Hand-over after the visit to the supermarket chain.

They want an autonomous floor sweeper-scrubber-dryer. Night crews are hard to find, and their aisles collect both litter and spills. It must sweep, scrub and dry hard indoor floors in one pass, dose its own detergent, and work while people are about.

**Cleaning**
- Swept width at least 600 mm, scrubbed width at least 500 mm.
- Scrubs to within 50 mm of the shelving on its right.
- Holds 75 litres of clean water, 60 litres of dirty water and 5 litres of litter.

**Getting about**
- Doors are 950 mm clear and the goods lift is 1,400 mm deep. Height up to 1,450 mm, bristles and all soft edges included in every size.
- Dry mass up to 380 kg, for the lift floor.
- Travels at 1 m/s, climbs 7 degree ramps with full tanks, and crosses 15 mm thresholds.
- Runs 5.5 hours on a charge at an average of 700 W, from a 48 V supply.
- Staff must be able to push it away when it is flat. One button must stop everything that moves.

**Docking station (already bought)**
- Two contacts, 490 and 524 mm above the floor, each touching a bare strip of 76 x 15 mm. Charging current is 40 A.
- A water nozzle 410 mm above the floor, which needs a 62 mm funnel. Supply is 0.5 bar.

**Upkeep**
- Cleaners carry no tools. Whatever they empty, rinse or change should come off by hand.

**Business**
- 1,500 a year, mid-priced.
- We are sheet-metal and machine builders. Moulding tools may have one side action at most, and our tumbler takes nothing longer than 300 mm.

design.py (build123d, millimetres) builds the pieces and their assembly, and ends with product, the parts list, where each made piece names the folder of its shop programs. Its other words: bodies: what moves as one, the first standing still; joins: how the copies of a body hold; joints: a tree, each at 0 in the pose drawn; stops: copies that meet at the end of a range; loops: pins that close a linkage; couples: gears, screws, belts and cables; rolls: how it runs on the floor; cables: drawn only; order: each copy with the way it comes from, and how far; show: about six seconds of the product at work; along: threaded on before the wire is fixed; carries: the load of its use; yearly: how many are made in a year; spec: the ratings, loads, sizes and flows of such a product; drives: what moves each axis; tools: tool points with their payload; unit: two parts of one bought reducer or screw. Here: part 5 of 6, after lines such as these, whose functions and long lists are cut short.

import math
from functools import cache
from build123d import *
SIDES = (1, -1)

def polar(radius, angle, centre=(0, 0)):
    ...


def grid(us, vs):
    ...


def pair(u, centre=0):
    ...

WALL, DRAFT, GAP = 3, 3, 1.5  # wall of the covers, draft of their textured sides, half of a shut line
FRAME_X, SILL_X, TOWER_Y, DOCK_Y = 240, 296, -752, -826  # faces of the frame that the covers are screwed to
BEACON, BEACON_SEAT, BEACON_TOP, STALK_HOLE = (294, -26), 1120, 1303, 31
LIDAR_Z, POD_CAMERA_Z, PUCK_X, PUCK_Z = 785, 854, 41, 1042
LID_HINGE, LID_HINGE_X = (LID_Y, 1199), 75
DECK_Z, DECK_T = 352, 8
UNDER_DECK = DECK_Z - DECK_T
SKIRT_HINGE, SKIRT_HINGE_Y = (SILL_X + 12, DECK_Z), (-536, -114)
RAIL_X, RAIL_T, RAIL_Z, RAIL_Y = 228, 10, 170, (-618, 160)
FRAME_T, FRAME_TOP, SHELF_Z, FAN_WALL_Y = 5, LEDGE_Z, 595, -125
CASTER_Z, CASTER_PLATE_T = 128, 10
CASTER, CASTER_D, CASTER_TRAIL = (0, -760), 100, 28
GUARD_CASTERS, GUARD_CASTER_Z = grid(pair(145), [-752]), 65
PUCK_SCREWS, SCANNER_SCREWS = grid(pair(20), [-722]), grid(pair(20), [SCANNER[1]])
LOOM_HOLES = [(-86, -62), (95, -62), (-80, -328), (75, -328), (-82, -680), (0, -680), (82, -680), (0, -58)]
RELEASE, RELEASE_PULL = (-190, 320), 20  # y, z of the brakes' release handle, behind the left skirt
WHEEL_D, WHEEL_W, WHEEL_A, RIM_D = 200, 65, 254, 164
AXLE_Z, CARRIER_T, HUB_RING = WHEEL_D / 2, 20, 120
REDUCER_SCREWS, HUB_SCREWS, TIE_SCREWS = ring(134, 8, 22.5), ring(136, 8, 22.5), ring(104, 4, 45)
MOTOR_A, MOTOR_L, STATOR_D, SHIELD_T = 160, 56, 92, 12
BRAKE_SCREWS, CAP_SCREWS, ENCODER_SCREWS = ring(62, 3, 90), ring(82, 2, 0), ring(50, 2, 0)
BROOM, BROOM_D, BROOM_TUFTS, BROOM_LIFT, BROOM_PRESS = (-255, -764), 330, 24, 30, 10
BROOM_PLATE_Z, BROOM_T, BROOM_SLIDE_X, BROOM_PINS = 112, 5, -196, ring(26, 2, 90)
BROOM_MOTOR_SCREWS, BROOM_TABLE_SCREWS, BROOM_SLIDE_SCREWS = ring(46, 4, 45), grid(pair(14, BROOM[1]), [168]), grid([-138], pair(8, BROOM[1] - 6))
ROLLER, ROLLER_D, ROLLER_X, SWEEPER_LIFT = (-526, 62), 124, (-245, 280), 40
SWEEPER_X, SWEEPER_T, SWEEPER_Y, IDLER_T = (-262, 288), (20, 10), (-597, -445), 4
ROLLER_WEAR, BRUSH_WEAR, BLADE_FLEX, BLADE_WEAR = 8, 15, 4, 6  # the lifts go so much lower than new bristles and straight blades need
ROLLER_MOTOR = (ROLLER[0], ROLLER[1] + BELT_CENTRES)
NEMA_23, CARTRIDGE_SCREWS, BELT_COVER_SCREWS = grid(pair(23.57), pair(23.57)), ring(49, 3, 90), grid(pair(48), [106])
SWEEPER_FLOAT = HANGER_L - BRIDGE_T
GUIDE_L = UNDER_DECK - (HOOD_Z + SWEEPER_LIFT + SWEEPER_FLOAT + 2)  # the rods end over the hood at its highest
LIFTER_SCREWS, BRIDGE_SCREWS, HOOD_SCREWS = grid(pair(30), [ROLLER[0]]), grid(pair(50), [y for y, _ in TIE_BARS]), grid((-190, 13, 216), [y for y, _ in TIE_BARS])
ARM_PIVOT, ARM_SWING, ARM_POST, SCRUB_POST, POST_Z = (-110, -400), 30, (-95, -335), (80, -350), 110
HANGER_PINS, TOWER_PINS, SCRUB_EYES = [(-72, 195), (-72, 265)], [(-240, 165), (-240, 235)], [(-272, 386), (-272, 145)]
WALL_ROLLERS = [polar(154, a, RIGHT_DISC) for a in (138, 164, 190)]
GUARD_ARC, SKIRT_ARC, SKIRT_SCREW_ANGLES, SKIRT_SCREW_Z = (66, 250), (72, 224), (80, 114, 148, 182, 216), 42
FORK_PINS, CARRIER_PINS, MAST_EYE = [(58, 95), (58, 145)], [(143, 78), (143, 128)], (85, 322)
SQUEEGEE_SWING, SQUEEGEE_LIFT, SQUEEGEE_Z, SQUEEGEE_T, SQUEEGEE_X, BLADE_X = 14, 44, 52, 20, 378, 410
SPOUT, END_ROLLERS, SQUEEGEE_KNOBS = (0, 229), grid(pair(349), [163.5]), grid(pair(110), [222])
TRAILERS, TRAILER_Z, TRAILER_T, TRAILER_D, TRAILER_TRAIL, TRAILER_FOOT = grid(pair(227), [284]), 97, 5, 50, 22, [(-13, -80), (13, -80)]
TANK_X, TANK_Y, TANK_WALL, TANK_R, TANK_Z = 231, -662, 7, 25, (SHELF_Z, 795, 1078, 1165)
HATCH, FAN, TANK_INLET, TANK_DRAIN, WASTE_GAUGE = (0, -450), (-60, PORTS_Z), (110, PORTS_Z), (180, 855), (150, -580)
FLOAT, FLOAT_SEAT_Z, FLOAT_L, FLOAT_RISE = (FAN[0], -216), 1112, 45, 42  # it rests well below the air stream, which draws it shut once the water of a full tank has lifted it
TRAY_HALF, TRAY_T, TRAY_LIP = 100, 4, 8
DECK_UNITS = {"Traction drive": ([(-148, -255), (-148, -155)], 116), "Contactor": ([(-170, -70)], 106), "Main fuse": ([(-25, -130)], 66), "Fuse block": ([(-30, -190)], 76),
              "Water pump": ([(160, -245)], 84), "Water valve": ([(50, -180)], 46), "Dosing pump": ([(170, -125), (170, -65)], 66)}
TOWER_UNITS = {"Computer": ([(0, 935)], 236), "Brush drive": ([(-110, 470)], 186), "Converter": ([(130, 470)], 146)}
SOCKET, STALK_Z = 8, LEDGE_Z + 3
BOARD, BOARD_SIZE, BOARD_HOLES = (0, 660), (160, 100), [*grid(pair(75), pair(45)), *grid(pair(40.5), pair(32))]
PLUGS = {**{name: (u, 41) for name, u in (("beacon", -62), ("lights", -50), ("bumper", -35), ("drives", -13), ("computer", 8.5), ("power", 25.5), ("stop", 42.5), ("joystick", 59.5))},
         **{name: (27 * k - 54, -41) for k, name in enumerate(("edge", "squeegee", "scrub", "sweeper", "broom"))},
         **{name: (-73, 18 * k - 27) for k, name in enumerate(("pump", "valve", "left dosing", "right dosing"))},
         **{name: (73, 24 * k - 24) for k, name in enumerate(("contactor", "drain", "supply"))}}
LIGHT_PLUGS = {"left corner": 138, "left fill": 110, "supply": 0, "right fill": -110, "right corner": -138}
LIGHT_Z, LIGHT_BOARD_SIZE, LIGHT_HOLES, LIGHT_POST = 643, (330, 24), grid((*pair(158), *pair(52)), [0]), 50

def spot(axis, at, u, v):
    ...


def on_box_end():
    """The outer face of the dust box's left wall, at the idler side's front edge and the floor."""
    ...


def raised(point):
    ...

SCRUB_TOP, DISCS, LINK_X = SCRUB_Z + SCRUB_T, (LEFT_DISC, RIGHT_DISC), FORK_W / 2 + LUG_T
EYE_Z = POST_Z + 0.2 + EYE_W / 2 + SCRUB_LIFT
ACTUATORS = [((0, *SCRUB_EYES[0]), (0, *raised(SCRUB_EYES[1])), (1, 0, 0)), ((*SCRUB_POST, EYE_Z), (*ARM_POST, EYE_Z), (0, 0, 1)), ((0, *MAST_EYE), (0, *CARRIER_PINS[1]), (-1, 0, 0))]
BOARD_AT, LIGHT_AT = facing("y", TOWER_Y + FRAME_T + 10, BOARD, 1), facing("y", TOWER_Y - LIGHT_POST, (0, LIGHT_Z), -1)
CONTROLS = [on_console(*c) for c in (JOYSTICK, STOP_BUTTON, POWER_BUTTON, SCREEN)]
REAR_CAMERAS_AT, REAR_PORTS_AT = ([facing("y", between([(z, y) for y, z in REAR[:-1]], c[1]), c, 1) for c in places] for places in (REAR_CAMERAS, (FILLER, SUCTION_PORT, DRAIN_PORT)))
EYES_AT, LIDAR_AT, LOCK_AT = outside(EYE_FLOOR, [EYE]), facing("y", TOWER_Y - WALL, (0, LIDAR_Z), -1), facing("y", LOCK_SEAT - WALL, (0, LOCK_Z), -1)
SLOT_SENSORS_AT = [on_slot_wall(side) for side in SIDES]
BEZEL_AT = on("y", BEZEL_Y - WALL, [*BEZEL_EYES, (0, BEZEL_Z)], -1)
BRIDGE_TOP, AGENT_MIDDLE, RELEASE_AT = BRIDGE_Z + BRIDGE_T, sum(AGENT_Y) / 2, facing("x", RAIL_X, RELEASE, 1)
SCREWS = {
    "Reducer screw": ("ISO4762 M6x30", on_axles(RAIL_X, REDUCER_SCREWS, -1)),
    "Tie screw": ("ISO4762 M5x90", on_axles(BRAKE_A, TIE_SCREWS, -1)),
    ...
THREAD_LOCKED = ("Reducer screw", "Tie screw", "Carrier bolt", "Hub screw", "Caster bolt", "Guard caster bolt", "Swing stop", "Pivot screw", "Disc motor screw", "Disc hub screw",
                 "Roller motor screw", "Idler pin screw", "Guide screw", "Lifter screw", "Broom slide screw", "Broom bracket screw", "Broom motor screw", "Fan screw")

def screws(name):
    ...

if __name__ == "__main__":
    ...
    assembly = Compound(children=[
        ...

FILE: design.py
        *screws("Bush screw"),  # Bush screw
        *screws("Cartridge screw"),  # Cartridge screw
        *screws("Roller motor screw"),  # Roller motor screw
        *screws("Belt cover screw"),  # Belt cover screw
        *screws("Idler pin screw"),  # Idler pin screw
        *screws("Latch screw"),  # Latch screw
        *screws("Guide screw"),  # Guide screw
        *screws("Lifter screw"),  # Lifter screw
        *screws("Broom slide screw"),  # Broom slide screw
        *screws("Broom bracket screw"),  # Broom bracket screw
        *screws("Broom motor screw"),  # Broom motor screw
        *screws("Blade screw"),  # Blade screw
        *screws("Trailer screw"),  # Trailer screw
        *screws("Deck unit screw"),  # Deck unit screw
        *screws("Tower unit screw"),  # Tower unit screw
        *screws("Board screw"),  # Board screw
        *screws("Battery screw"),  # Battery screw
        *screws("Tower screw"),  # Tower screw
        *screws("Shelf screw"),  # Shelf screw
        *screws("Strap screw"),  # Strap screw
        *screws("Fan wall screw"),  # Fan wall screw
        *screws("Fan screw"),  # Fan screw
        *screws("Puck screw"),  # Puck screw
        *screws("Pod camera screw"),  # Pod camera screw
        *screws("Scanner screw"),  # Scanner screw
        *screws("Corner LED screw"),  # Corner LED screw
        *screws("Socket screw"),  # Socket screw
        *screws("Dock part screw"),  # Dock part screw
        *screws("Bezel screw"),  # Bezel screw
        *screws("Tray block screw"),  # Tray block screw
        *screws("Tray screw"),  # Tray screw
        *screws("Door screw"),  # Door screw
        *screws("Dock panel screw"),  # Dock panel screw
        *screws("Corner cover screw"),  # Corner cover screw
        *screws("Shell screw"),  # Shell screw
        *screws("Panel screw"),  # Panel screw
        *screws("Rear cover screw"),  # Rear cover screw
        *screws("Console screw"),  # Console screw
        *screws("Nose screw"),  # Nose screw
        *screws("Hinge screw"),  # Hinge screw
        *screws("Leaf screw"),  # Leaf screw
    ])


# ---------------------------------------------------------------- the product
DARK, PALE, BLACK, LIME, RED = "#3d3e42 plastic", "#c6c9cf plastic", "#1e1f21 plastic", "#b4e61e plastic", "#e5484d rubber"
FRAME_PAINT, DARK_PAINT, ANODISED = "#a9abae paint", "#2e2f32 paint", "#2c2d30 anodised"
STEEL, STAINLESS, ALU = "mild steel S235", "stainless steel 304", "aluminium 6061-T6"


def made(material, finish, *names, **more):
    return {name: {"folder": name.lower().replace(" ", "_").replace("-", "_"), "material": material, "finish": finish, **more} for name in names}


def bought(what, finish, grams, *threads, material=None):
    return {"bought": what, "finish": finish, "grams": grams, **({"threads": [t for group in threads for t in group]} if threads else {}), **({"material": material} if material else {})}


def thread(male, d, a, b, centres=((0, 0),), axis="z", pitch=None):
    pitch = pitch or {3: 0.5, 4: 0.7, 5: 0.8, 6: 1, 8: 1.25, 10: 1.5, 12: 1, 16: 1.5, 22: 1.5, 44: 2}[d]
    return [{"male": male, "d": d, "pitch": pitch, "from": spot(axis, a, *c), "to": spot(axis, b, *c)} for c in centres]


def tapped(*words, **more):
    return thread(False, *words, **more)


def barrel(d, length, **more):
    return thread(True, d, 0, -length, **more)


def n(name, *numbers):
    """Copies of a piece; without numbers, the first, or all of a screw."""
    return [f"{name}-{k}" for k in numbers or range(1, len(SCREWS[name][1]) + 1 if name in SCREWS else 2)]


def share(name, k, count):
    """The k-th lot of so many copies."""
    return n(name, *range((k - 1) * count + 1, k * count + 1))


def link_bushes(k, side):
    """The two bushes on one side of a link; the links count from 0."""
    return share("Link bush", k + 1 + 4 * (side < 0), 2)


def names(*pieces):
    return [copy for piece in pieces for copy in n(piece)]


X, Y, Z = (1, 0, 0), (0, 1, 0), (0, 0, 1)
RIGHT, FRONT_WAY, DOWN = (-1, 0, 0), (0, -1, 0), (0, 0, -1)
SIDE_NAMES = ((1, "left", X, RIGHT), (2, "right", RIGHT, X))  # copy, name, outward, inward
WHEEL_MOTOR, WHEEL_REDUCER = "frameless brushless motor 48 V 400 W 92 x 32, 1.4 N m, with Hall sensors", "planetary wheel reducer 28:1, 120 N m, with taper roller bearings, lip seal and flange seal"
BRAKE, DISC_MOTOR = "spring-applied brake 24 V 4 N m, with hand-release lever", "brushless geared motor 48 V 200 W 14:1, IP65, with Hall encoder"
ROLLER_DRIVE, BROOM_MOTOR = "brushless motor NEMA 23, 48 V 150 W 2000 rpm, with Hall encoder", "brushless geared motor 48 V 40 W 30:1, with Hall encoder"
BRUSH, BEARING = "disc brush 11 inch, polypropylene bristles, steel pick-up ring", "ball bearing 6001-2RS"
BEACON_UNIT = "sealed LED beacon 24 V 3 W, amber, with bonded lens"
LID_POST_UNIT = "steel post 12 x 64, M5 stud, with bonded rubber cap"
RELEASE_UNIT, FLOAT_UNIT = "twist-lock pull handle M16, stroke 20, for two Bowden cables", "upright float shut-off with bulkhead neck M44 and gasket"
SCRUB_ACTUATOR, ACTUATOR = (f"linear actuator 24 V {size}, with overload spring, potentiometer and limit switches" for size in ("500 N, stroke 80", "400 N, stroke 65"))
LIFTER, SLIDE = "inline linear actuator 24 V 500 N, stroke 50, with potentiometer and limit switches", "electric slide actuator 24 V 200 N, stroke 40, with potentiometer and limit switches"
SWIVEL, RIGID, TRAILER, HINGE = "swivel caster 100 mm polyurethane, 300 kg", "rigid caster 72 mm polyurethane", "swivel caster 50 mm with M8 stem", "friction torque hinge 60 mm, 2 N m"

PIECES = {
    **made(STEEL, FRAME_PAINT, "Deck", "Rail", "Bulkhead", "Gusset", "Caster plate", "Sensor bracket", "Cross member", "Link hanger", "Actuator lug", "Agent tray", "Side frame", "Sill",
           "Battery rail", "Tower frame", "Tower", "Dock bracket", "Tank stop", "Lid rest", "Console ledge", "Beacon lug", "Shelf", "Tank strap", "Tray lip", "Centring guide"),
    **made(STEEL, DARK_PAINT, "Hub cover", "Scrub link", "Squeegee link", "Scrub plate", "Scrub cheek", "Scrub beam", "Swing arm", "Disc guard", "Pivot hub", "Eye post", "Broom bracket",
           "Squeegee fork", "Squeegee mast", "Fan wall"),
    **made(STEEL, "zinc steel", "Wheel carrier", "Box handle"),
    **made("steel C45", "steel", "Motor shaft"),
    **made("stainless steel 303", "stainless steel", "Pivot post", "Idler pin", "Roller shaft"),
    **made(STAINLESS, "stainless steel", "Edge strap", "Side strap", "Idler plate", "Box stop", "Hood", "Strip strap", "Nut bar", "Squeegee carrier", "Front strap", "Rear strap", "Trailer bracket"),
    **made(ALU, "aluminium", "Rim", "Disc hub", "Drive plate", "Idler side", "Tie bar", "Bridge", "Bearing cartridge", "Broom column", "Squeegee body", "Spout", "Tray block", "Brush cone", "Bush riser"),
    **made(ALU, ANODISED, "End shield", "Motor cap", "Beacon stalk"),
    **made("aluminium 6063-T6", ANODISED, "Motor housing", "Box rail"),
    **made("rubber NR", RED, "Edge skirt", "Side skirt", "Cross strip", "Side flap", "Front blade", "Rear blade"),
    **made("rubber NR", "black rubber", "Roller flap"),
    **made("foam", "black foam", "Tank pad"),
    **made("copper", "nickel", "Charging strip"),
    **made("HDPE", "#d9dde0 plastic", "Clean tank"),
    **made("HDPE", BLACK, "Waste tank"),
    **made("PC-ABS", DARK, "Front door", "Dock panel", "Left corner cover", "Right corner cover", "Charge flap", "Lid", "Console", "Rear cover", "Nose", "Sensor bezel", "Scanner tray",
           "Left skirt", "Right skirt", "Tail skirt", "Belt cover", "Water port"),
    **made("PC-ABS V0", DARK, "Charging block"),
    **made("PC-ABS", BLACK, "Left side pod", "Right side pod"),
    **made("PC-ABS", PALE, "Left side shell", "Right side shell", "Left side panel", "Right side panel", "Shell grip"),
    **made("PC-ABS", LIME, "Roller latch"),
    **made("PP", DARK, "Dust box", "Box sill"),
    **made("PC", "#f2fbff plastic", "Light bar"),
    **made("PC", "#3cb9f5 plastic", "Left corner lamp", "Right corner lamp"),
    **made("FR4", "green", "IO board", "Light board"),
    **{name: {"bought": spec + " with thread lock" * (name in THREAD_LOCKED), **({"finish": "blackened steel"} if name.split()[0] in ("Dock", "Corner", "Bezel", "Tray", "Door", "Belt") else {})} for name, (spec, _) in SCREWS.items()},
    "Bearing inner ring": bought(BEARING, "steel", 7), "Bearing outer ring": bought(BEARING, "steel", 14), "Pin clip": {"bought": "DIN6799 8"},
    "Broom pin": {"bought": "ISO2338 5x20"}, "Roller pin": {"bought": "ISO2338 5x28"}, "Brush magnet": {"bought": "MAGNET 15x5"}, "Flap magnet": {"bought": "MAGNET 10x8"},
    "Encoder magnet": {"bought": "MAGNET 6x2.5 with diametral poles"}, "Strip nut": {"bought": "ISO4032 M5"}, "Loop nut": {"bought": "ISO4032 M6"}, "Tail magnet": {"bought": "MAGNET 10x8"},
    "Wall roller nut": {"bought": "ISO4035 M6"}, "Trailer nut": {"bought": "ISO4035 M8"}, "Insert": {"bought": "INSERT M4x6"},
    "Small nut": {"bought": "ISO4032 M4"}, "Box magnet": {"bought": "MAGNET 10x10"}, "Motor seal": {"bought": "ORING 89.5x1.5"}, "Sealing washer": {"bought": "NYLON M4"},
    "Wave washer": {**bought("wave spring washer for bearing 6001, free height 2.5, 60 N", "blackened steel", 0.4, material="spring steel"), "flexible": True},
    "Strip stud": bought("brass collar stud M5 x 11, for brazing", "nickel", 3, thread(True, 5, WALL + 11, WALL), material="brass"),
    "Strip washer": bought("large washer ISO 7093 M5, brass", "brass", 2, material="brass"), "Cable lug": bought("angled cable lug 10 mm2, M5", "nickel", 6, material="copper"),
    "Shim": bought("slotted shim pack 20 x 18, 4 leaves of 0.5", "stainless steel", 4),
    "Link bush": bought("flanged plain bearing 10 x 12 x 4, stainless-backed, with PTFE lining", "stainless steel", 2),
    "Shell lock": bought("key-operated panel lock 12 mm with M5 draw stud", "chrome", 45, barrel(5, 8)),
    "Release body": bought(RELEASE_UNIT, "zinc steel", 60, barrel(16, 20)), "Release handle": bought(RELEASE_UNIT, "#d0201a plastic", 35),
    "Lifter rod screw": bought("shoulder screw ISO 7379 10 x 25, M8, with thread lock", "stainless steel", 30, barrel(8, 13)),
    "Brush pin": bought("cone-nosed locating pin, shank 8, stainless", "stainless steel", 6), "Eye sleeve": bought("spacer tube 10 x 14 x 40, acetal", "white plastic", 4, material="acetal (POM)"),
    "Lid post": bought(LID_POST_UNIT, "zinc steel", 49, barrel(5, 5)), "Lid cap": bought(LID_POST_UNIT, "black rubber", 1, material="rubber"),
    "Long buffer": bought("rubber buffer 12 x 64, M5 stud", "black rubber", 10, barrel(5, 5), material="rubber"),
    "Short buffer": bought("rubber buffer 12 x 34, M5 stud", "black rubber", 6, barrel(5, 5), material="rubber"),
    "Grommet": bought("rubber grommet for a hole of 42", "black rubber", 4, material="rubber"),
    "Link pin": bought("clevis pin 10 x 120 with clip groove, cold-drawn stainless", "stainless steel", 78), "Eye pin": bought("clevis pin 10 x 32 with clip groove, cold-drawn stainless", "stainless steel", 24),
    "Tie-down loop": bought("U-bolt M6 x 32 with collars", "stainless steel", 22, thread(True, 6, DECK_T + 8, DECK_T - 2, grid(pair(16), [0]))),
    "Column set screw": bought("set screw M6 x 10, cup point", "stainless steel", 2, thread(True, 6, 10, 0)),
    "Pulley spacer": bought("spacer ring DIN 988 12 x 17 x 2", "steel", 2),
    "Wheel motor stator": bought(WHEEL_MOTOR, "copper", 1150), "Wheel motor rotor": bought(WHEEL_MOTOR, "steel", 480),
    "Brake coil": bought(BRAKE, "zinc steel", 560, tapped(3, 26, 20, ENCODER_SCREWS)), "Brake disc": bought(BRAKE, "steel", 90),
    "Encoder": bought("magnetic encoder module 14 bit, 5 V", "green plastic", 15),
    "Cable gland": bought("cable gland M12 x 1.5, IP68", "nickel", 12, barrel(12, 6, pitch=1.5)), "Motor gland": bought("cable gland M20 x 1.5, IP68", "nickel", 35, barrel(20, 6, pitch=1.5)),
    "Reducer spindle": bought(WHEEL_REDUCER, "blackened steel", 3300, tapped(6, 0, 12, REDUCER_SCREWS)),
    "Reducer drum": bought(WHEEL_REDUCER, "blackened steel", 3500, tapped(6, 56, 38, HUB_SCREWS)), "Reducer sun": bought(WHEEL_REDUCER, "steel", 60),
    "Tyre": bought("polyurethane tyre 200 x 65, bonded on a rim of 164", "#d49a4e rubber", 800, material="rubber"),
    "Caster top": bought(SWIVEL, "zinc steel", 750), "Caster fork": bought(SWIVEL, "zinc steel", 750), "Caster wheel": bought(SWIVEL, DARK, 800),
    "Guard caster fork": bought(RIGID, "zinc steel", 380), "Guard caster wheel": bought(RIGID, DARK, 220),

    "Trailer stem": bought(TRAILER, "stainless steel", 60, thread(True, 8, 24, -20)), "Trailer fork": bought(TRAILER, DARK_PAINT, 60), "Trailer wheel": bought(TRAILER, BLACK, 40),
    "Trailer knob": bought("lobed knob M8, female", BLACK, 20, tapped(8, 0, 20)),
    "Idler knob": bought("lobed knob M6 x 12", LIME, 12, barrel(6, 12)), "Squeegee knob": bought("lobed knob M6 x 18", LIME, 14, barrel(6, 18)),
    "Broom knob": bought("lobed knob M8 x 25, with a neck of 14", LIME, 28, barrel(8, 25)),
    "Wall roller": bought("guide roller 40 x 16, acetal", "#d8d9db plastic", 26), "End roller": bought("bumper roller 75 x 28, polyurethane", "#55575b plastic", 150),
    "Wall roller screw": bought("shoulder screw ISO 7379 8 x 16, M6", "stainless steel", 12, barrel(6, 9.5)),
    "End roller screw": bought("shoulder screw ISO 7379 10 x 45, M8", "stainless steel", 42, barrel(8, 13)),
    "Pivot bush": bought("flanged polymer plain bearing 25 x 28 x 21", "#d9c98a plastic", 5, material="acetal (POM)"),
    "Scrub actuator case": bought(SCRUB_ACTUATOR, BLACK, 900), "Scrub actuator rod": bought(SCRUB_ACTUATOR, "stainless steel", 180),
    "Actuator case": bought(ACTUATOR, BLACK, 850), "Actuator rod": bought(ACTUATOR, "stainless steel", 160),
    "Lifter case": bought(LIFTER, BLACK, 650, tapped(6, 0, -10, grid(pair(LIFTER_SCREWS[0][0]), [0]))), "Lifter rod": bought(LIFTER, "stainless steel", 140, tapped(8, 0, 20)),
    "Broom slide": bought(SLIDE, ANODISED, 520),
    "Broom table": bought(SLIDE, "aluminium", 70, tapped(5, BROOM_SLIDE_X, BROOM_SLIDE_X + 8, BROOM_TABLE_SCREWS, "x")),
    "Linear bush": bought("flanged stainless linear ball bushing, size LMK20LUU", "stainless steel", 260),
    "Guide rod": bought(f"hardened stainless shaft 20 h6 x {GUIDE_L}, one end tapped M10", "stainless steel", 347, tapped(10, 0, 25)),
    "Disc motor": bought(DISC_MOTOR, DARK_PAINT, 4300), "Disc motor shaft": bought(DISC_MOTOR, "steel", 160, tapped(8, -41.5, -22)),
    "Roller motor": bought(ROLLER_DRIVE, DARK_PAINT, 1400, tapped(5, 0, -10, NEMA_23)), "Roller motor shaft": bought(ROLLER_DRIVE, "steel", 22),
    "Broom motor": bought(BROOM_MOTOR, DARK_PAINT, 750, tapped(4, 0, 10, BROOM_MOTOR_SCREWS)), "Broom motor shaft": bought(BROOM_MOTOR, "steel", 26),
    "Roller pulley": bought("timing pulley HTD 5M, 36 teeth", "aluminium", 80), "Motor pulley": bought("timing pulley HTD 5M, 16 teeth", "aluminium", 16),
    "Belt": bought("toothed belt HTD 425-5M-9", "black rubber", 16, material="rubber"),
    "Disc brush": bought(BRUSH, "#2b2c2e plastic", 1300), "Brush ring": bought(BRUSH, "zinc steel", 78, material=STEEL),
    "Roller": bought("roller brush 124 x 525, nylon bristles", "#202123 plastic", 1100), "Side broom": bought("side broom 330 mm, 24 nylon tufts", "#2b2c2e plastic", 260, material="nylon bristles"),
    "Water nozzle": bought("hose barb M10 for 8 mm tube", "brass", 14, barrel(10, 8)),
    "Tank hatch": bought("weld-in tank hatch 160 mm with gasket", BLACK, 520, material="HDPE"),
    "Suction fitting": bought("spin-weld hose fitting 38 mm, with deflector", BLACK, 32, material="HDPE"), "Drain fitting": bought("spin-weld hose fitting 25 mm, with dip tube", BLACK, 20, material="HDPE"),
    "Outlet fitting": bought("spin-weld hose fitting 15 mm, with dip tube", BLACK, 14, material="HDPE"),
    "Fill fitting": bought("spin-weld hose fitting 15 mm, with non-return valve", BLACK, 8, material="HDPE"),
    "Fill elbow": bought("spin-weld hose elbow 25 mm", BLACK, 18, material="HDPE"), "Tank vent": bought("low spin-weld hose elbow 25 mm", BLACK, 14, material="HDPE"),
    "Float valve": bought(FLOAT_UNIT, BLACK, 130, thread(True, 44, FAN_WALL_Y + 6.5, FAN_WALL_Y - TANK_WALL, [FAN], "y"), material="HDPE"),
    "Float": bought(FLOAT_UNIT, "white plastic", 58, material="HDPE"), "Fan sleeve": bought("EPDM rubber sleeve for a spigot of 38 in a bore of 50", "black rubber", 15, material="rubber"),
    "Hose clip": bought("hose clip 25 mm with M4 stud", BLACK, 6, barrel(4, 8)),
    "Level sensor": bought("float level sensor 5 V, 150 mm, in a spin-weld boss", BLACK, 30, material="HDPE"),
    "Long level sensor": bought("float level sensor 5 V, 420 mm, in a spin-weld boss", BLACK, 60, material="HDPE"),
    "Suction fan": bought("brushless vacuum blower 48 V 400 W, 15 kPa, with filter", "zinc steel", 2600),
    "Agent box": bought("canister 3 litres, with vented cap, dip tube and coupling", "#6fa8dc plastic", 210, material="HDPE"),
    "Water pump": bought("diaphragm pump 24 V 30 W with strainer", BLACK, 1300), "Water valve": bought("solenoid valve 24 V 5 W, with flow meter and mixing manifold", BLACK, 260),
    "Dosing pump": bought("peristaltic dosing pump 24 V 5 W", "#d8d9db plastic", 220),
    "Filler": bought("filler neck with cap, M44", BLACK, 70, barrel(44, 16)), "Suction elbow": bought("bulkhead hose elbow 38 mm, M44", BLACK, 80, barrel(44, 16)),
    "Drain pump": bought("drain pump 24 V 20 W with shut-off valve, M44", BLACK, 340, barrel(44, 16)),
    "Port nut": bought("lock nut M44 x 2", BLACK, 8, tapped(44, 0, 6)), "Panel nut": bought("lock nut M22 x 1.5", "nickel", 8, tapped(22, 0, 5)),
    "Sensor nut": bought("lock nut M16 x 1.5", "nickel", 5, tapped(16, 0, 5)), "Lock nut": bought("lock nut M12 x 1", "nickel", 4, tapped(12, 0, 4)),
    "Battery": bought("LiFePO4 battery 48 V 90 Ah with management board, thermistors, fuse and switched charge port", DARK_PAINT, 45000),
    "Traction drive": bought("servo drive 48 V 30 A peak, CAN, brake output, two-channel safe torque off and forward enable with quick stop", "aluminium", 650),
    "Brush drive": bought("five-channel brushless drive 48 V 5 x 15 A, CAN", "aluminium", 1500), "Converter": bought("DC-DC converter 48 V to 24 V 400 W", "aluminium", 1000),
    "Contactor": bought("contactor 48 V 100 A with precharge", BLACK, 450), "Main fuse": bought("fuse 80 A in holder", BLACK, 90),
    "Fuse block": bought("covered fuse block 58 V with minus busbar and fuses of 30 A, 30 A and 50 A", BLACK, 160),
    "Computer": bought("fanless computer 24 V 60 W with AI unit, inertial sensor and radio", ANODISED, 2600),
    "Board standoff": bought("hex standoff M3 x 10, male-female", "brass", 2, barrel(3, 5), tapped(3, 10, 3)),
    "Light standoff": bought("hex standoff M3 x 50, male-female", "brass", 10, barrel(3, 5), tapped(3, LIGHT_POST, LIGHT_POST - 7)),
    "Corner LED": bought("LED module 24 V 1 W, blue", "white plastic", 10), "Charge socket": bought("charging socket 50 A, two poles, keyed", "#c0281e plastic", 60),
    "Top lidar": bought("lidar and projection light unit 24 V 10 W", "#2c2d30 plastic", 420, tapped(5, PUCK_Z, PUCK_Z + 12, PUCK_SCREWS)),
    "Pod lidar": bought("dome lidar 24 V 7 W, Ethernet", "#2c2d30 plastic", 300, barrel(22, 18)),
    "Pod camera": bought("depth camera 5 V 2 W, USB", BLACK, 110, tapped(4, TOWER_Y, TOWER_Y - 10, grid(pair(20), [POD_CAMERA_Z]), "y")),
    "Scanner": bought("2D lidar scanner 24 V 3 W, Ethernet", "#2c2d30 plastic", 130, tapped(4, UNDER_DECK, UNDER_DECK - 10, SCANNER_SCREWS)),
    "Nose camera": bought("depth camera 5 V 2 W, IP65, USB", "#5b5d68 plastic", 75), "Side depth camera": bought("compact depth camera 5 V 2 W, USB", "#4a4b55 plastic", 45),
    "Low camera": bought("floor camera 5 V 1 W, M22", "#2c2d30 plastic", 45, barrel(22, 22)), "Line laser": bought("line laser 5 V, M16", "#d8d9db plastic", 25, barrel(16, 24)),
    "Range sensor": bought("time-of-flight sensor 5 V, M16", BLACK, 20, barrel(16, 18)), "Side colour camera": bought("colour camera 5 V 1 W, M16", "#2c2d30 plastic", 60, barrel(16, 16)),
    "Rear camera": bought("wide-angle camera 5 V 1 W, M22", BLACK, 40, barrel(22, 18)), "Fill light": bought("LED fill light 24 V 1 W", "#2c2d30 plastic", 12),
    "Panel lock": bought("cam lock M12", "blackened steel", 18, barrel(12, 14)),
    "Joystick": bought("Hall joystick 3.3 V, 22 mm", "#c6c9cf plastic", 60, barrel(22, 30)),
    "Stop button": bought("emergency stop button 22 mm, two break contacts", "#d0201a plastic", 60, barrel(22, 34)),
    "Power button": bought("push button 22 mm, 24 V", "stainless steel", 25, barrel(22, 26)), "Screen": bought("touch screen 8 inch, 24 V 6 W, 22 mm mounting", BLACK, 700, barrel(22, 16)),
    "Beacon base": bought(BEACON_UNIT, "#2c2d30 plastic", 90), "Beacon dome": bought(BEACON_UNIT, "#ffb43c plastic", 40),
    "Bumper": bought("safety edge with two break contacts", "black rubber", 260, material="rubber"),
    "Hinge base": bought(HINGE, DARK_PAINT, 55), "Hinge leaf": bought(HINGE, DARK_PAINT, 45),
}
PIECES["Beacon stalk"]["threads"], PIECES["Beacon lug"]["threads"] = thread(True, 16, -2.5, -10), tapped(16, STALK_Z, STALK_Z - 8, [BEACON])

# Dust box, roller, brushes, squeegee, hatch lid, tail skirt and charge flap come off by hand; each stands in the body that carries it, with no joint
ACTUATOR_COPIES = {"scrub": names("Scrub actuator case", "Scrub actuator rod"), **{job: [f"Actuator case-{k}", f"Actuator rod-{k}"] for k, job in enumerate(("edge", "squeegee"), 1)}}
LINKS = {f"{level} {job} link": f"{job.title()} link-{k}" for job in ("scrub", "squeegee") for k, level in enumerate(("lower", "upper"), 1)}
BODIES = {
    "frame": ["Deck-1"],
    **{f"{side} wheel": [*[f"{p}-{k}" for p in ("Reducer drum", "Rim", "Tyre", "Hub cover")], *share("Hub screw", k, 8)] for k, side, *_ in SIDE_NAMES},
    **{f"{side} rotor": [*[f"{p}-{k}" for p in ("Motor shaft", "Wheel motor rotor", "Brake disc", "Encoder magnet", "Reducer sun")], *n("Bearing inner ring", k, k + 2)] for k, side, *_ in SIDE_NAMES},
    "caster fork": names("Caster fork"), "caster wheel": names("Caster wheel"),
    **{f"guard wheel {k}": n("Guard caster wheel", k) for k in (1, 2)},
    "broom carriage": names("Broom table", "Broom bracket", "Broom motor", "Broom bracket screw", "Broom motor screw"),
    "broom": [*names("Broom motor shaft", "Broom column", "Column set screw", "Side broom", "Broom knob"), *n("Broom pin", 1, 2)],
    "lifter rod": names("Lifter rod", "Lifter rod screw"), "float": names("Float"), "release handle": names("Release handle"),
    "sweeper": [*names("Drive plate", "Idler side", "Idler plate", "Idler pin", "Roller latch", "Box stop", "Dust box", "Hood", "Cross strip", "Strip strap", "Nut bar", "Roller flap", "Bridge",
                       "Box sill", "Box handle", "Handle screw", "Box magnet",
                       "Bearing cartridge", "Belt", "Roller motor", "Belt cover", "Tie bar screw", "Idler side screw", "Box rail screw", "Idler rail screw", "Box stop screw", "Hood screw",
                       "Strip screw", "Side flap screw", "Bridge screw", "Bush screw", "Cartridge screw", "Roller motor screw", "Belt cover screw", "Idler pin screw", "Latch screw"),
                *[c for p in ("Idler knob", "Tie bar", "Box rail", "Side flap", "Linear bush", "Bush riser", "Small nut") for c in n(p, 1, 2)], *n("Bearing outer ring", 5, 6), "Bearing inner ring-7"],
    "roller": [*names("Roller", "Roller shaft", "Roller pin", "Pulley spacer", "Roller pulley"), *n("Bearing inner ring", 5, 6), "Bearing outer ring-7"],
    "roller motor": names("Roller motor shaft", "Motor pulley"),
    **{name: [link, *link_bushes(k, 1), *link_bushes(k, -1)] for k, (name, link) in enumerate(LINKS.items())},
    "scrub deck": [*names("Scrub plate", "Scrub beam", "Disc guard", "Side skirt", "Side strap", "Side skirt screw", "Pivot hub", "Eye post", "Disc motor", "Water nozzle"), *n("Scrub cheek", 1, 2),
                   *n("Pivot bush", 1, 2), *n("Eye sleeve", 1, 2), *n("Link pin", 3, 4, 5), *n("Pin clip", 3, 4, 5, 12), *share("Disc motor screw", 1, 4)],
    "swing arm": [*names("Swing arm", "Edge skirt", "Edge strap", "Edge skirt screw", "Pivot post"), "Disc guard-2", "Eye post-2", "Pin clip-13", "Disc motor-2", "Water nozzle-2", "Pivot screw-1",
                  *share("Disc motor screw", 2, 4), *n("Wall roller screw", 1, 2, 3), *n("Wall roller nut", 1, 2, 3)],
    **{f"{side} disc": [*[f"{p}-{k}" for p in ("Disc motor shaft", "Disc hub", "Brush cone", "Disc hub screw", "Disc brush", "Brush ring")], *share("Brush pin", k, 3), *share("Brush magnet", k, 3)]
       for k, side, *_ in SIDE_NAMES},
    **{f"wall roller {k}": n("Wall roller", k) for k in (1, 2, 3)},
    **{f"{job} actuator {end}": [copy] for job, unit in ACTUATOR_COPIES.items() for end, copy in zip(("case", "rod"), unit)},
    "squeegee fork": ["Squeegee fork-1", *n("Squeegee mast", 1, 2), "Pivot hub-2", *n("Pivot bush", 3, 4), *n("Link pin", 6, 7), "Eye pin-2", *n("Pin clip", 6, 7, 11)],
    "squeegee": [*names("Squeegee carrier", "Squeegee body", "Spout", "Front blade", "Rear blade", "Front strap", "Rear strap", "Blade screw", "Trailer screw"), *n("Link pin", 8, 9), *n("Pin clip", 8, 9),
                 *n("Eye sleeve", 3, 4), *[c for p in ("Squeegee knob", "End roller screw", "Trailer bracket", "Trailer stem", "Trailer knob", "Trailer nut") for c in n(p, 1, 2)]],
    **{f"{p.lower()} {k}": n(p, k) for p in ("End roller", "Trailer fork", "Trailer wheel") for k in (1, 2)},
    **{name: [cover, *share("Hinge leaf", k, 2), *share("Leaf screw", k, 4), *share("Insert", k, 4)]
       for k, (name, cover) in enumerate((("left skirt", "Left skirt-1"), ("right skirt", "Right skirt-1"), ("lid", "Lid-1")), 1)},
}


def hinge(name, on_body, moves, at, axis, **more):
    return {"name": name, "type": "hinge", "on": on_body, "moves": moves, "at": at, "axis": axis, **more}


def slide(name, on_body, moves, at, axis, reach, **more):
    return {"name": name, "type": "slide", "on": on_body, "moves": moves, "at": at, "axis": axis, "range": reach, **more}


def stroke(k, end):
    """How far an actuator's rod moves when its eye goes there."""
    return round(math.dist(ACTUATORS[k][0], end) - math.dist(*ACTUATORS[k][:2]), 1)


def lifted(eye, pin, about, rise):
    """Where an eye goes when the parallel links that swing a pin about a point lift it by so much."""
    reach = math.sqrt(math.dist(pin, about) ** 2 - (pin[1] + rise - about[1]) ** 2)
    return 0, eye[0] + about[0] + math.copysign(reach, pin[0] - about[0]) - pin[0], eye[1] + rise


SWUNG_POST = polar(math.dist(ARM_POST, ARM_PIVOT), math.degrees(math.atan2(ARM_POST[1] - ARM_PIVOT[1], ARM_POST[0] - ARM_PIVOT[0])) + ARM_SWING, ARM_PIVOT)
STROKES = [(0, stroke(0, lifted(SCRUB_EYES[1], TOWER_PINS[0], HANGER_PINS[0], -BRUSH_WEAR))), (0, stroke(1, (*SWUNG_POST, EYE_Z))),
           tuple(stroke(2, lifted(CARRIER_PINS[1], CARRIER_PINS[1], FORK_PINS[1], rise)) for rise in (SQUEEGEE_LIFT, -BLADE_FLEX - BLADE_WEAR))]
JOINTS = [
    *[hinge(f"{side} {part}", "frame", f"{side} {part}", (out[0] * a, 0, AXLE_Z), X) for _, side, out, _ in SIDE_NAMES for part, a in (("wheel", WHEEL_A + WHEEL_W / 2), ("rotor", MOTOR_A + MOTOR_L / 2))],
    hinge("caster swivel", "frame", "caster fork", (*CASTER, CASTER_Z - 15), Z), hinge("caster wheel", "caster fork", "caster wheel", (0, CASTER[1] + CASTER_TRAIL, CASTER_D / 2), X),
    *[hinge(f"guard wheel {k}", "frame", f"guard wheel {k}", (*c, GUARD_CASTER_Z), X) for k, c in enumerate(GUARD_CASTERS, 1)],
    slide("broom lift", "frame", "broom carriage", (BROOM_SLIDE_X + 12, BROOM[1], 168), Z, (-BROOM_PRESS, BROOM_LIFT)), hinge("broom", "broom carriage", "broom", (*BROOM, BROOM_PLATE_Z + 8), Z),
    slide("sweeper lift", "frame", "lifter rod", (0, ROLLER[0], 230), Z, (-ROLLER_WEAR, SWEEPER_LIFT)),
    slide("sweeper float", "lifter rod", "sweeper", (0, ROLLER[0], BRIDGE_TOP), Z, (0, SWEEPER_FLOAT), holds_by="load"), hinge("roller", "sweeper", "roller", (SWEEPER_X[0], *ROLLER), X),
    hinge("roller motor", "sweeper", "roller motor", (SWEEPER_X[0], *ROLLER_MOTOR), X),
    *[hinge(f"{level} scrub link", "frame", f"{level} scrub link", (0, *pin), X) for level, pin in zip(("lower", "upper"), HANGER_PINS)],
    hinge("scrub deck", "lower scrub link", "scrub deck", (0, *raised(TOWER_PINS[0])), X),
    hinge("swing arm", "scrub deck", "swing arm", raised((*ARM_PIVOT, SCRUB_TOP + 40)), Z),
    *[hinge(f"{side} disc", carrier, f"{side} disc", raised((*c, SCRUB_TOP)), Z) for side, carrier, c in zip(("left", "right"), ("scrub deck", "swing arm"), DISCS)],
    *[hinge(f"wall roller {k}", "swing arm", f"wall roller {k}", raised((*c, SCRUB_TOP + 8)), Z) for k, c in enumerate(WALL_ROLLERS, 1)],
    hinge("squeegee swing", "frame", "squeegee fork", (0, 0, RAIL_Z - 40), Z, range=pair(SQUEEGEE_SWING)),
    *[hinge(f"{level} squeegee link", "squeegee fork", f"{level} squeegee link", (0, *pin), X) for level, pin in zip(("lower", "upper"), FORK_PINS)],
    hinge("squeegee", "lower squeegee link", "squeegee", (0, *CARRIER_PINS[0]), X),
    *[hinge(f"{job} actuator", carrier, f"{job} actuator case", eye, axis)
      for job, carrier, (eye, _, axis) in zip(("scrub", "edge", "squeegee"), ("frame", "scrub deck", "squeegee fork"), ACTUATORS)],
    *[slide(name, f"{job} actuator case", f"{job} actuator rod", tuple((Vector(a) + Vector(b)) / 2), tuple((Vector(b) - Vector(a)).normalized()), reach)
      for name, job, (a, b, _), reach in zip(("scrub lift", "disc extension", "squeegee lift"), ("scrub", "edge", "squeegee"), ACTUATORS, STROKES)],
    *[hinge(f"end roller {k}", "squeegee", f"end roller {k}", (*c, SQUEEGEE_Z + 25), Z) for k, c in enumerate(END_ROLLERS, 1)],
    *[hinge(f"trailer swivel {k}", "squeegee", f"trailer fork {k}", (*c, TRAILER_Z - 30), Z) for k, c in enumerate(TRAILERS, 1)],
    *[hinge(f"trailer wheel {k}", f"trailer fork {k}", f"trailer wheel {k}", (x, y + TRAILER_TRAIL, TRAILER_D / 2 + BLADE_FLEX), X) for k, (x, y) in enumerate(TRAILERS, 1)],
    *[hinge(f"{side} skirt", "frame", f"{side} skirt", (out[0] * SKIRT_HINGE[0], SKIRT_HINGE_Y[0], SKIRT_HINGE[1]), (0, -out[0], 0), range=(0, 80), holds_by=n("Hinge base", 2 * k) + n("Hinge leaf", 2 * k))
      for k, side, out, _ in SIDE_NAMES],
    hinge("lid", "frame", "lid", (LID_HINGE_X, *LID_HINGE), RIGHT, range=(0, 75), holds_by=["Hinge base-5", "Hinge leaf-5"]),
    slide("float", "frame", "float", (*FLOAT, FLOAT_SEAT_Z - FLOAT_L / 2), Z, (0, FLOAT_RISE), holds_by="load"),
    slide("brake release", "frame", "release handle", (RAIL_X, *RELEASE), X, (0, RELEASE_PULL), holds_by=names("Release body", "Release handle")),
]
LOOPS_CLOSED = [
    {"between": ["upper scrub link", "scrub deck"], "at": (0, *raised(TOWER_PINS[1])), "axis": X},
    {"between": ["upper squeegee link", "squeegee"], "at": (0, *CARRIER_PINS[1]), "axis": X},
    *[{"between": [f"{job} actuator rod", body], "at": eye, "axis": axis} for job, body, (_, eye, axis) in zip(("scrub", "edge", "squeegee"), ("scrub deck", "swing arm", "squeegee"), ACTUATORS)],
]


def joined(how, host, *copies):
    return [[copy, host, how] for copy in copies]


JOINS = [
    # MIG fillet welds
    *joined("weld", "Deck-1", "Bulkhead-1", "Tower frame-1", *[c for p in ("Rail", "Gusset", "Link hanger", "Actuator lug", "Side frame", "Sill", "Battery rail") for c in n(p, 1, 2)]),
    *joined("weld", "Caster plate-1", "Gusset-1", "Gusset-2", "Sensor bracket-1"), *joined("weld", "Bulkhead-1", "Rail-1", "Rail-2", "Gusset-1", "Gusset-2"),
    *joined("weld", "Cross member-1", "Rail-1", "Rail-2", "Link hanger-1", "Link hanger-2"), ["Dock bracket-1", "Tower-1", "weld"],
    *[join for k in (1, 2) for join in joined("weld", f"Side frame-{k}", "Tower frame-1", "Tank stop-1", "Lid rest-1", *n("Battery rail", 1, 2))], ["Beacon lug-1", "Side frame-1", "weld"],
    *[[f"{a}-{k}", f"{b}-{k}", "weld"] for a, b in (("Agent tray", "Rail"), ("Centring guide", "Agent tray"), ("Console ledge", "Side frame")) for k in (1, 2)],
    *[join for k in (1, 2) for join in joined("weld", f"Agent tray-{k}", *share("Tray lip", k, 2))],
    *joined("weld", "Scrub plate-1", "Scrub cheek-1", "Scrub cheek-2", "Scrub beam-1", "Disc guard-1", "Eye post-1"), ["Pivot hub-1", "Scrub beam-1", "weld"],
    *joined("weld", "Swing arm-1", "Disc guard-2", "Eye post-2"), *joined("weld", "Squeegee fork-1", "Pivot hub-2", "Squeegee mast-1", "Squeegee mast-2"), ["Spout-1", "Squeegee body-1", "weld"],
    # spin and hot-plate welds; of a level sensor only the boss is welded, and the sensor screws into it
    *joined("weld", "Waste tank-1", "Tank hatch-1", "Suction fitting-1", "Drain fitting-1", "Level sensor-1"), ["Box sill-1", "Dust box-1", "weld"],
    *joined("weld", "Clean tank-1", "Outlet fitting-1", "Fill fitting-1", "Fill elbow-1", "Tank vent-1", "Long level sensor-1"),
    # fits, bonds and magnets; a tyre is not glued but cast on its primed rim by the tyre maker
    *[join for k in (1, 2) for join in (
        *joined("press", f"Motor shaft-{k}", f"Wheel motor rotor-{k}", f"Brake disc-{k}", f"Reducer sun-{k}", *n("Bearing inner ring", k, k + 2)), [f"Encoder magnet-{k}", f"Motor shaft-{k}", "glue"],
        [f"Wheel motor stator-{k}", f"Motor housing-{k}", "glue"], [f"Bearing outer ring-{k + 2}", f"End shield-{k}", "glue"],
        [f"Tyre-{k}", f"Rim-{k}", "glue"], *joined("press", f"Pivot hub-{k}", *share("Pivot bush", k, 2)), *joined("press", f"Disc hub-{k}", *share("Brush pin", k, 3)),
        *joined("glue", f"Disc hub-{k}", *share("Brush magnet", k, 3)), [f"Brush ring-{k}", f"Brush magnet-{3 * k}", "magnet"], [f"Agent box-{k}", f"Agent tray-{k}", "rests"],
        [f"Fill light-{k}", "Dock panel-1", "glue"], [f"Lid cap-{k}", f"Lid post-{k}", "glue"], *joined("solder", f"Charging strip-{k}", *n("Strip stud", k, k + 2)))],
    *joined("press", "Bearing cartridge-1", *n("Bearing outer ring", 5, 6)), *joined("press", "Roller shaft-1", *n("Bearing inner ring", 5, 6), "Roller pin-1", "Roller pulley-1"),
    ["Motor pulley-1", "Roller motor shaft-1", "glue"], ["Bearing outer ring-7", "Roller-1", "press"],
    *joined("press", "Broom column-1", *n("Broom pin", 1, 2)), *joined("press", "Deck-1", *share("Grommet", 1, len(LOOM_HOLES))), *joined("glue", "Tank stop-1", *n("Tank pad", 1, 2)),
    *joined("glue", "Tail skirt-1", *share("Tail magnet", 1, 4)), *joined("magnet", "Deck-1", *share("Tail magnet", 1, 4)),
    *[join for k, cover in enumerate(("Left skirt-1", "Right skirt-1", "Lid-1"), 1) for join in joined("press", cover, *share("Insert", k, 4))],  # melted in with a hot tip
    ["Clean tank-1", "Shelf-1", "rests"], ["Waste tank-1", "Clean tank-1", "rests"], ["Fan sleeve-1", "Suction fan-1", "glue"],
    ["Box magnet-1", "Idler side-1", "glue"], ["Box handle-1", "Box magnet-1", "magnet"],
    *[join for k, link in enumerate(LINKS.values()) for side in SIDES for join in joined("press", link, *link_bushes(k, side))],
    ["Flap magnet-1", "Charge flap-1", "glue"], ["Flap magnet-1", "Sill-2", "magnet"],
    ["Light bar-1", "Front door-1", "glue"], *joined("glue", "Beacon base-1", "Beacon stalk-1", "Beacon dome-1"),
    *joined("glue", "Nose-1", "Nose camera-1", "Bumper-1"),
    *[join for k, side in ((1, "Left"), (2, "Right")) for join in ([f"{side} corner lamp-1", f"{side} corner cover-1", "glue"], [f"{side} side pod-1", f"{side} side shell-1", "glue"],
                                                                  [f"Side depth camera-{k}", f"{side} side pod-1", "glue"], [f"Shell grip-{k}", f"{side} side shell-1", "glue"])],
]


# ---------------------------------------------------------------- order of assembly


def put(way, travel, *what):
    """Copies, first copies of pieces, or @groups that come from one side; without a travel, the way is a list of moves from the place outward."""
    return [{"put": [c if c[0] == "@" or c[-1].isdigit() else f"{c}-1" for c in what], **({"from": way, "travel": travel} if travel else {"path": way})}]


def in_turn(way, travel, *what):
    return [step for copy in what for step in put(way, travel, copy)]


def axis_of(place, sign=1):
    return tuple(round(sign * v, 5) + 0 for v in Plane(place).z_dir)


def drive(name, *numbers):
    """Screws go in along their own axes, those of one direction together."""
    spec, seats = SCREWS[name]
    lots = {}
    for k in numbers or range(1, len(seats) + 1):
        lots.setdefault(axis_of(seats[k - 1]), []).append(f"{name}-{k}")
    return [step for way, copies in lots.items() for step in put(way, float(spec.split("x")[1]) + 1, *copies)]


def drive_lot(name, k, count):
    return drive(name, *range((k - 1) * count + 1, k * count + 1))


def group(name, way, travel, first, *steps):
    """Built on the bench round its first copy, and then fitted."""
    start = [{"put": put(way, travel, *first.split(" + "))[0]["put"]}]
    return [{"group": name, "steps": start + [step for lot in steps for step in lot]}, *put(way, travel, f"@{name}")]


def bearing(k, way, travel):
    return put(way, travel, f"Bearing inner ring-{k}", f"Bearing outer ring-{k}")


def pinned(*numbers, pin="Link pin", clip=0):
    return put(RIGHT, 125 if pin == "Link pin" else 35, *n(pin, *numbers)) + put(FRONT_WAY, 14, *n("Pin clip", *[k + clip for k in numbers]))


def nutted(place, device, nut, length):
    return put(axis_of(place), length + 1, device) + put(axis_of(place, -1), length, nut)


def bushed(name, travel):
    k = list(LINKS).index(name)
    return group(name, Y, travel, LINKS[name], put(X, 5, *link_bushes(k, 1)), put(RIGHT, 5, *link_bushes(k, -1)))


def wheel_drive(k, out, inward):
    def at(piece, more=0):
        return f"{piece}-{k + more}"

    rotor = group(f"rotor {k}", inward, 95, at("Motor shaft"), put(inward, 85, at("Wheel motor rotor")), bearing(k, inward, 45), bearing(k + 2, out, 60),
                  put(out, 20, at("Reducer sun")))  # the reducer comes with its sun loose, which is pressed on the bare shaft
    outer = group(f"outer shield {k}", inward, 10, at("End shield"), put(inward, 6, at("Motor seal")), put(out, 6, at("Motor seal", 4)))
    inner = group(f"inner shield {k}", inward, 45, at("End shield", 2), put(out, 6, at("Motor seal", 2)), put(inward, 6, at("Motor seal", 6)), put(out, 10, at("Wave washer")))
    return [*group(f"drive {k}", out, 180, at("Wheel carrier"), put(out, 10, at("Reducer spindle"), at("Reducer drum")), drive_lot("Reducer screw", k, 8),
                   outer, rotor, group(f"stator {k}", inward, 100, at("Motor housing"), put(inward, 55, at("Wheel motor stator"))),
                   inner, drive_lot("Tie screw", k, 4), put(inward, 30, at("Brake coil"), at("Brake disc")), drive_lot("Brake screw", k, 3),
                   put(inward, 10, at("Encoder magnet")), put(inward, 10, at("Encoder")), drive_lot("Encoder screw", k, 2), put(inward, 45, at("Motor cap")),
                   put(inward, 3, *share("Sealing washer", k, 2)), drive_lot("Motor cap screw", k, 2), put(inward, 8, at("Motor gland")), put(inward, 8, *share("Cable gland", k, 2))),
            *drive_lot("Carrier bolt", k, 4), *group(f"wheel {k}", out, 62, at("Rim"), put(out, 62, at("Tyre"))), *put(out, 5, at("Hub cover")), *drive_lot("Hub screw", k, 8)]


def disc_drive(k):
    hub = group(f"disc hub {k}", DOWN, 32, f"Disc hub-{k}", put(DOWN, 13, *share("Brush pin", k, 3)), put(DOWN, 6, *share("Brush magnet", k, 3)))
    return [*put(Z, 45, f"Disc motor-{k}", f"Disc motor shaft-{k}"), *drive_lot("Disc motor screw", k, 4), *hub, *put(DOWN, 5, f"Brush cone-{k}"), *drive("Disc hub screw", k),
            *put(Z, 10, f"Water nozzle-{k}")]


def hinged(name, k, cover, way):
    inward = tuple(-v for v in way)
    pairs = [step for j in (2 * k - 1, 2 * k) for step in put(inward, 25, f"Hinge base-{j}", f"Hinge leaf-{j}")]
    return [*group(name, way, 60, cover, put(inward, 7, *share("Insert", k, 4)), pairs, drive_lot("Leaf screw", k, 4)), *drive_lot("Hinge screw", k, 4)]


def two(piece):
    return n(piece, 1, 2)


EDGE_WAY = (*polar(1, sum(SKIRT_ARC) / 2), 0)
FRAME_STEPS = [
    {"put": ["Deck-1"]}, *put(DOWN, 30, *two("Rail"), *two("Link hanger")), *put(DOWN, 120, "Bulkhead"), *put(DOWN, 120, *two("Gusset"), *two("Agent tray")),
    *put(Z, 10, *share("Tray lip", 1, 4)), *put(DOWN, 10, *two("Centring guide")),
    *put(DOWN, 20, "Caster plate", "Cross member"), *put(FRONT_WAY, 20, "Sensor bracket"), *put(Z, 30, *two("Actuator lug"), *two("Battery rail"), *two("Sill"), "Tower frame"),
    *put(Z, 30, *two("Side frame")), *put(Z, 370, "Tank stop"), *put(Z, 40, *two("Console ledge"), "Beacon lug", "Lid rest"), *put(Z, 10, *share("Grommet", 1, len(LOOM_HOLES))),
]
RUNNING_GEAR_STEPS = [
    *[step for k, _, out, inward in SIDE_NAMES for step in wheel_drive(k, out, inward)],
    *put(X, 58, "Release body", "Release handle"), *put(RIGHT, 50, "Sensor nut-9"),
    *put(DOWN, 20, "Caster top", "Caster fork", "Caster wheel"), *drive("Caster bolt"),
    *[step for k in (1, 2) for step in put(DOWN, 20, f"Guard caster fork-{k}", f"Guard caster wheel-{k}")], *drive("Guard caster bolt"),
]
SCRUB_STEPS = [
    *group("scrub deck", DOWN, 400, "Scrub plate", put(Z, 20, *two("Scrub cheek"), "Scrub beam", "Eye post"), put(DOWN, 20, "Disc guard"), put(RIGHT, 20, "Pivot hub"),
           put(DOWN, 22, "Pivot bush-1"), put(Z, 22, "Pivot bush-2"),
           group("swing arm", DOWN, 60, "Swing arm", put(DOWN, 20, "Disc guard-2"), put(Z, 20, "Eye post-2")), put(Z, 90, "Pivot post"), drive("Pivot screw", 1),
           put(Z, 160, *ACTUATOR_COPIES["edge"]), put(FRONT_WAY, 14, *n("Pin clip", 12, 13)),
           bushed("lower scrub link", 50), bushed("upper scrub link", 50), put(Z, 70, *ACTUATOR_COPIES["scrub"]), put(FRONT_WAY, 40, *two("Eye sleeve")), pinned(3, 4, 5), disc_drive(1), disc_drive(2),
           put(Z, 20, *n("Wall roller", 1, 2, 3)), put(Z, 28, *n("Wall roller screw", 1, 2, 3)), put(DOWN, 6, *n("Wall roller nut", 1, 2, 3)),
           in_turn(EDGE_WAY, 30, "Edge skirt", "Edge strap"), drive("Edge skirt screw"), in_turn(X, 30, "Side skirt", "Side strap"), drive("Side skirt screw")),
    *pinned(1, 2), *pinned(1, pin="Eye pin", clip=9), *[step for k in (1, 2) for step in put(DOWN, 25, f"Disc brush-{k}", f"Brush ring-{k}")],
]
SWEEPER_STEPS = [
    *put(DOWN, 20, *two("Guide rod")), *drive("Guide screw"),
    *group("sweeper", DOWN, 330, "Drive plate",
           group("roller bearing", X, 40, "Bearing cartridge", group("roller shaft", X, 45, "Roller shaft", put(Y, 25, "Roller pin"), bearing(5, RIGHT, 45)), bearing(6, RIGHT, 27)),
           drive("Cartridge screw"), put(X, 10, "Side flap"), drive("Side flap screw", 1, 2), put(X, 40, "Roller motor", "Roller motor shaft"), drive("Roller motor screw"),
           in_turn(RIGHT, 20, "Pulley spacer", "Roller pulley", "Motor pulley"), [{"put": ["Belt-1"], "in_place": "wound"}],  # the endless belt is slipped over the pulleys with the motor loose
           put(RIGHT, 30, "Belt cover"), drive("Belt cover screw"),
           put(X, 20, *two("Tie bar"), *two("Box rail")), drive("Tie bar screw"), drive("Box rail screw"), put(RIGHT, 10, "Box stop"), drive("Box stop screw"),
           group("hood", X, 560, "Hood", in_turn(FRONT_WAY, 20, "Roller flap", "Nut bar"), in_turn(Y, 10, "Cross strip", "Strip strap"), drive("Strip screw")), drive("Hood screw"),
           put(X, 20, "Idler side"), drive("Idler side screw"), drive("Idler rail screw"), put(X, 12, "Box magnet"), put(Z, 20, "Bridge"), drive("Bridge screw"),
           put(Z, 10, *two("Bush riser")), put(Z, 10, *two("Linear bush")), drive("Bush screw"), put(Z, 10, "Lifter case", "Lifter rod"), put(DOWN, 40, "Lifter rod screw")),
    *drive("Lifter screw"), *group("roller", X, 560, "Roller", bearing(7, X, 10)),
    *group("idler", X, 30, "Idler plate", put(RIGHT, 10, "Idler pin"), drive("Idler pin screw"), put(X, 10, "Side flap-2"), drive("Side flap screw", 3, 4), put(X, 10, "Roller latch"), drive("Latch screw")),
    *put(X, 14, *two("Idler knob")),
    *group("dust box", X, 590, "Dust box", put(Y, 10, "Box sill"), put(X, 10, "Box handle"), drive("Handle screw"), put(axis_of(on_box_end(), -1), 8, *two("Small nut"))),
]
BROOM_STEPS = [
    *put(RIGHT, 120, "Broom slide", "Broom table"), *put(Z, 240, *n("Broom slide screw")), *put(RIGHT, 20, "Broom bracket"), *drive("Broom bracket screw"),
    *put(Z, 32, "Broom motor", "Broom motor shaft"), *drive("Broom motor screw"), *group("broom column", DOWN, 22, "Broom column", put(DOWN, 14, *two("Broom pin"))),
    *put(X, 18, "Column set screw"), *put(DOWN, 20, "Side broom"), *put(DOWN, 26, "Broom knob"),
]
SQUEEGEE_STEPS = [
    *drive("Swing stop"),
    *group("squeegee linkage", DOWN, 300, "Squeegee fork", put(FRONT_WAY, 20, "Pivot hub-2"), put(Y, 60, *two("Squeegee mast")), put(Z, 22, "Pivot bush-3"), put(DOWN, 22, "Pivot bush-4"),
           bushed("lower squeegee link", 50), bushed("upper squeegee link", 50), pinned(6, 7), put(Y, 40, "Squeegee carrier"), put(Y, 60, *ACTUATOR_COPIES["squeegee"]), put(Y, 30, *n("Eye sleeve", 3, 4)), pinned(8, 9),
           pinned(2, pin="Eye pin", clip=9)),
    *put(DOWN, 90, "Pivot post-2"), *drive("Pivot screw", 2),
    *group("squeegee", Y, 150, "Squeegee body", put(Z, 10, "Spout"), in_turn(FRONT_WAY, 20, "Front blade", "Front strap"), in_turn(Y, 20, "Rear blade", "Rear strap"), drive("Blade screw"),
           put(Z, 10, *two("Trailer bracket"), *two("End roller")), drive("Trailer screw"), put(Z, 60, *two("End roller screw")),
           *[group(f"trailer {k}", DOWN, 32, f"Trailer stem-{k} + Trailer fork-{k} + Trailer wheel-{k}", put(Z, 34, f"Trailer nut-{k}")) for k in (1, 2)], put(Z, 25, *two("Trailer knob"))),
    *put(Z, 20, *two("Squeegee knob")),
]
LOWER_COVER_STEPS = [
    *put([(0, 0, TRAY_LIP + 1), (0, 200, 0)], None, *two("Agent box")), *group("tail skirt", [(0, 0, -6), (0, 210, 0)], None, "Tail skirt", put(Z, 10, *share("Tail magnet", 1, 4))),
    *group("nose", FRONT_WAY, 240, "Nose", put(Z, 40, "Nose camera"), put(FRONT_WAY, 160, "Bumper"), *[nutted(at, f"Range sensor-{k + 2}", f"Sensor nut-{k}", 18) for k, at in enumerate(SLOT_SENSORS_AT, 1)]),
    *drive("Nose screw"),
    *group("sensor row", FRONT_WAY, 55, "Sensor bezel", nutted(BEZEL_AT[4], "Low camera", "Panel nut-8", 24),
           *[nutted(at, sensor, f"Sensor nut-{k}", 24) for k, (at, sensor) in enumerate(zip(BEZEL_AT, (*two("Line laser"), *two("Range sensor"))), 5)]), *drive("Bezel screw"),
    *put(FRONT_WAY, 70, "Scanner", *two("Tray block")), *drive("Scanner screw"), *drive("Tray block screw"), *put(FRONT_WAY, 70, "Scanner tray"), *drive("Tray screw"),
    *put(DOWN, 22, *two("Tie-down loop")), *put(Z, 12, *n("Loop nut", 1, 2, 3, 4)),
]

ELECTRICS_STEPS = [
    *put(Z, 20, *[f"{name}-{k}" for name, (places, _) in DECK_UNITS.items() for k in range(1, len(places) + 1)]), *drive("Deck unit screw"),
    *put(RIGHT, 20, "Charge socket"), *drive("Socket screw"), *put(Z, 6, *two("Lid post"), *two("Lid cap")), *put(X, 6, *n("Long buffer", *range(3, 9))), *put(RIGHT, 6, *n("Long buffer", *range(9, 15))),
    *group("tower", FRONT_WAY, 90, "Tower", put(FRONT_WAY, 20, "Dock bracket"), put(Z, 20, "Top lidar"), drive("Puck screw"),
           put(FRONT_WAY, 20, "Pod camera", *two("Corner LED"), *n("Light standoff", 1, 2, 3, 4), *n("Long buffer", 1, 2), *two("Short buffer")), drive("Pod camera screw"), drive("Corner LED screw"),
           put(Y, 120, *TOWER_UNITS, *share("Board standoff", 1, len(BOARD_HOLES))), drive("Tower unit screw"), put(Y, 20, "IO board"), put(FRONT_WAY, 20, "Light board"), drive("Board screw")),
    *drive("Tower screw"),
    *group("charging block", FRONT_WAY, 20, "Charging block",
           *[group(f"charging strip {k}", FRONT_WAY, 16, f"Charging strip-{k}", put(Y, 5, *n("Strip stud", k, k + 2))) for k in (1, 2)],
           put(Y, 12, *share("Strip washer", 1, 4)), put(Y, 12, *two("Cable lug")), put(Y, 12, *share("Strip nut", 1, 4))),
    *put(FRONT_WAY, 40, "Water port"), *drive("Dock part screw"),
    *group("dock panel", FRONT_WAY, 60, "Dock panel", put(FRONT_WAY, 16, *two("Fill light")), nutted(LOCK_AT, "Panel lock", "Lock nut", 14)), *drive("Dock panel screw"),
    *group("front door", FRONT_WAY, 180, "Front door", put(FRONT_WAY, 20, "Light bar"), nutted(LIDAR_AT, "Pod lidar", "Panel nut-7", 18)), *drive("Door screw"),
    *put(X, 485, "Battery"), *drive("Battery screw"),
]
TANK_STEPS = [
    *put(Y, 820, "Shelf"), *put(Z, 22, *n("Shim", 1, 2, 3, 4)), *drive("Shelf screw"), *put(Y, 20, *two("Tank pad")),
    *group("clean tank", Y, 850, "Clean tank", put(FRONT_WAY, 8, "Outlet fitting", "Fill fitting"), put(Z, 8, "Fill elbow", "Tank vent"), put(Z, 422, "Long level sensor")),
    *group("waste tank", Z, 300, "Waste tank", put([(0, -34, 0), (0, 0, -95), (HATCH[0] - FLOAT[0], -244, 0), (0, 0, 160)], None, "Float valve", "Float"), put(Y, 32, "Port nut-4"),
           put(Z, 8, "Tank hatch"), put(Z, 152, "Level sensor"), put(Y, 72, "Suction fitting", "Drain fitting")),
    *put(Y, 70, *two("Tank strap")), *put(Z, 30, *n("Shim", 5, 6, 7, 8)), *drive("Strap screw"),
    *put([(0, 32, 0), (0, 0, 400)], None, "Fan wall"), *put(Z, 22, *n("Shim", 9, 10)), *drive("Fan wall screw"),
    *group("fan", Y, 26, "Suction fan", put(FRONT_WAY, 20, "Fan sleeve")), *drive("Fan screw"),
]
COVER_STEPS = [
    *hinged("lid", 3, "Lid", Z),
    *[step for k, side, out, _ in SIDE_NAMES for step in (
        *hinged(f"{side} skirt", k, f"{side.title()} skirt", out),
        *group(f"{side} corner", out, 130, f"{side.title()} corner cover", put(out, 20, f"{side.title()} corner lamp")), *drive_lot("Corner cover screw", k, 3),
        *group(f"{side} shell", out, 130, f"{side.title()} side shell", nutted(EYES_AT[k - 1], f"Side colour camera-{k}", f"Sensor nut-{k + 2}", 16),
               group(f"{side} pod", out, 30, f"{side.title()} side pod", put(out, 20, f"Side depth camera-{k}")), put(out, 25, f"Shell grip-{k}")),
        *drive("Shell screw", k), *put(out, 80, *share("Shell lock", k, 2)),
        *put(out, 30, f"{side.title()} side panel"), *drive_lot("Panel screw", k, 2))],
    *group("charge flap", RIGHT, 40, "Charge flap", put(X, 10, "Flap magnet")),
    *group("rear cover", Y, 200, "Rear cover", *[nutted(at, f"Rear camera-{k}", f"Panel nut-{k + 4}", 18) for k, at in enumerate(REAR_CAMERAS_AT, 1)],
           *[nutted(at, port, f"Port nut-{k}", 72) for k, (at, port) in enumerate(zip(REAR_PORTS_AT, ("Filler", "Suction elbow", "Drain pump")), 1)],
           put(Y, 10, "Hose clip"), put(FRONT_WAY, 8, "Small nut-3")), *drive("Rear cover screw"),
    *group("console", Z, 130, "Console", *[nutted(at, control, f"Panel nut-{k}", 34) for k, (at, control) in enumerate(zip(CONTROLS, ("Joystick", "Stop button", "Power button", "Screen")), 1)]),
    *drive("Console screw"), *put(Z, 50, "Beacon stalk"), *put(Z, 10, "Beacon base", "Beacon dome"),
]
ORDER = [*FRAME_STEPS, *RUNNING_GEAR_STEPS, *SCRUB_STEPS, *SWEEPER_STEPS, *BROOM_STEPS, *SQUEEGEE_STEPS, *LOWER_COVER_STEPS, *ELECTRICS_STEPS, *TANK_STEPS, *COVER_STEPS]


# ---------------------------------------------------------------- cables and hoses
PLUS, LEAD, POWER, DATA, TUBE, HOSE = "red rubber", "black rubber", "#e07a1f rubber", "#6b6f76 rubber", "#7fb2d9 rubber", "#232426 rubber"


def plug(name):
    return tuple((BOARD_AT * Pos(*PLUGS[name], 1.6)).position)


def light_plug(name):
    return tuple((LIGHT_AT * Pos(LIGHT_PLUGS[name], 0, 0)).position)


def tail(place, length):
    return tuple((place * Pos(0, 0, -length)).position)
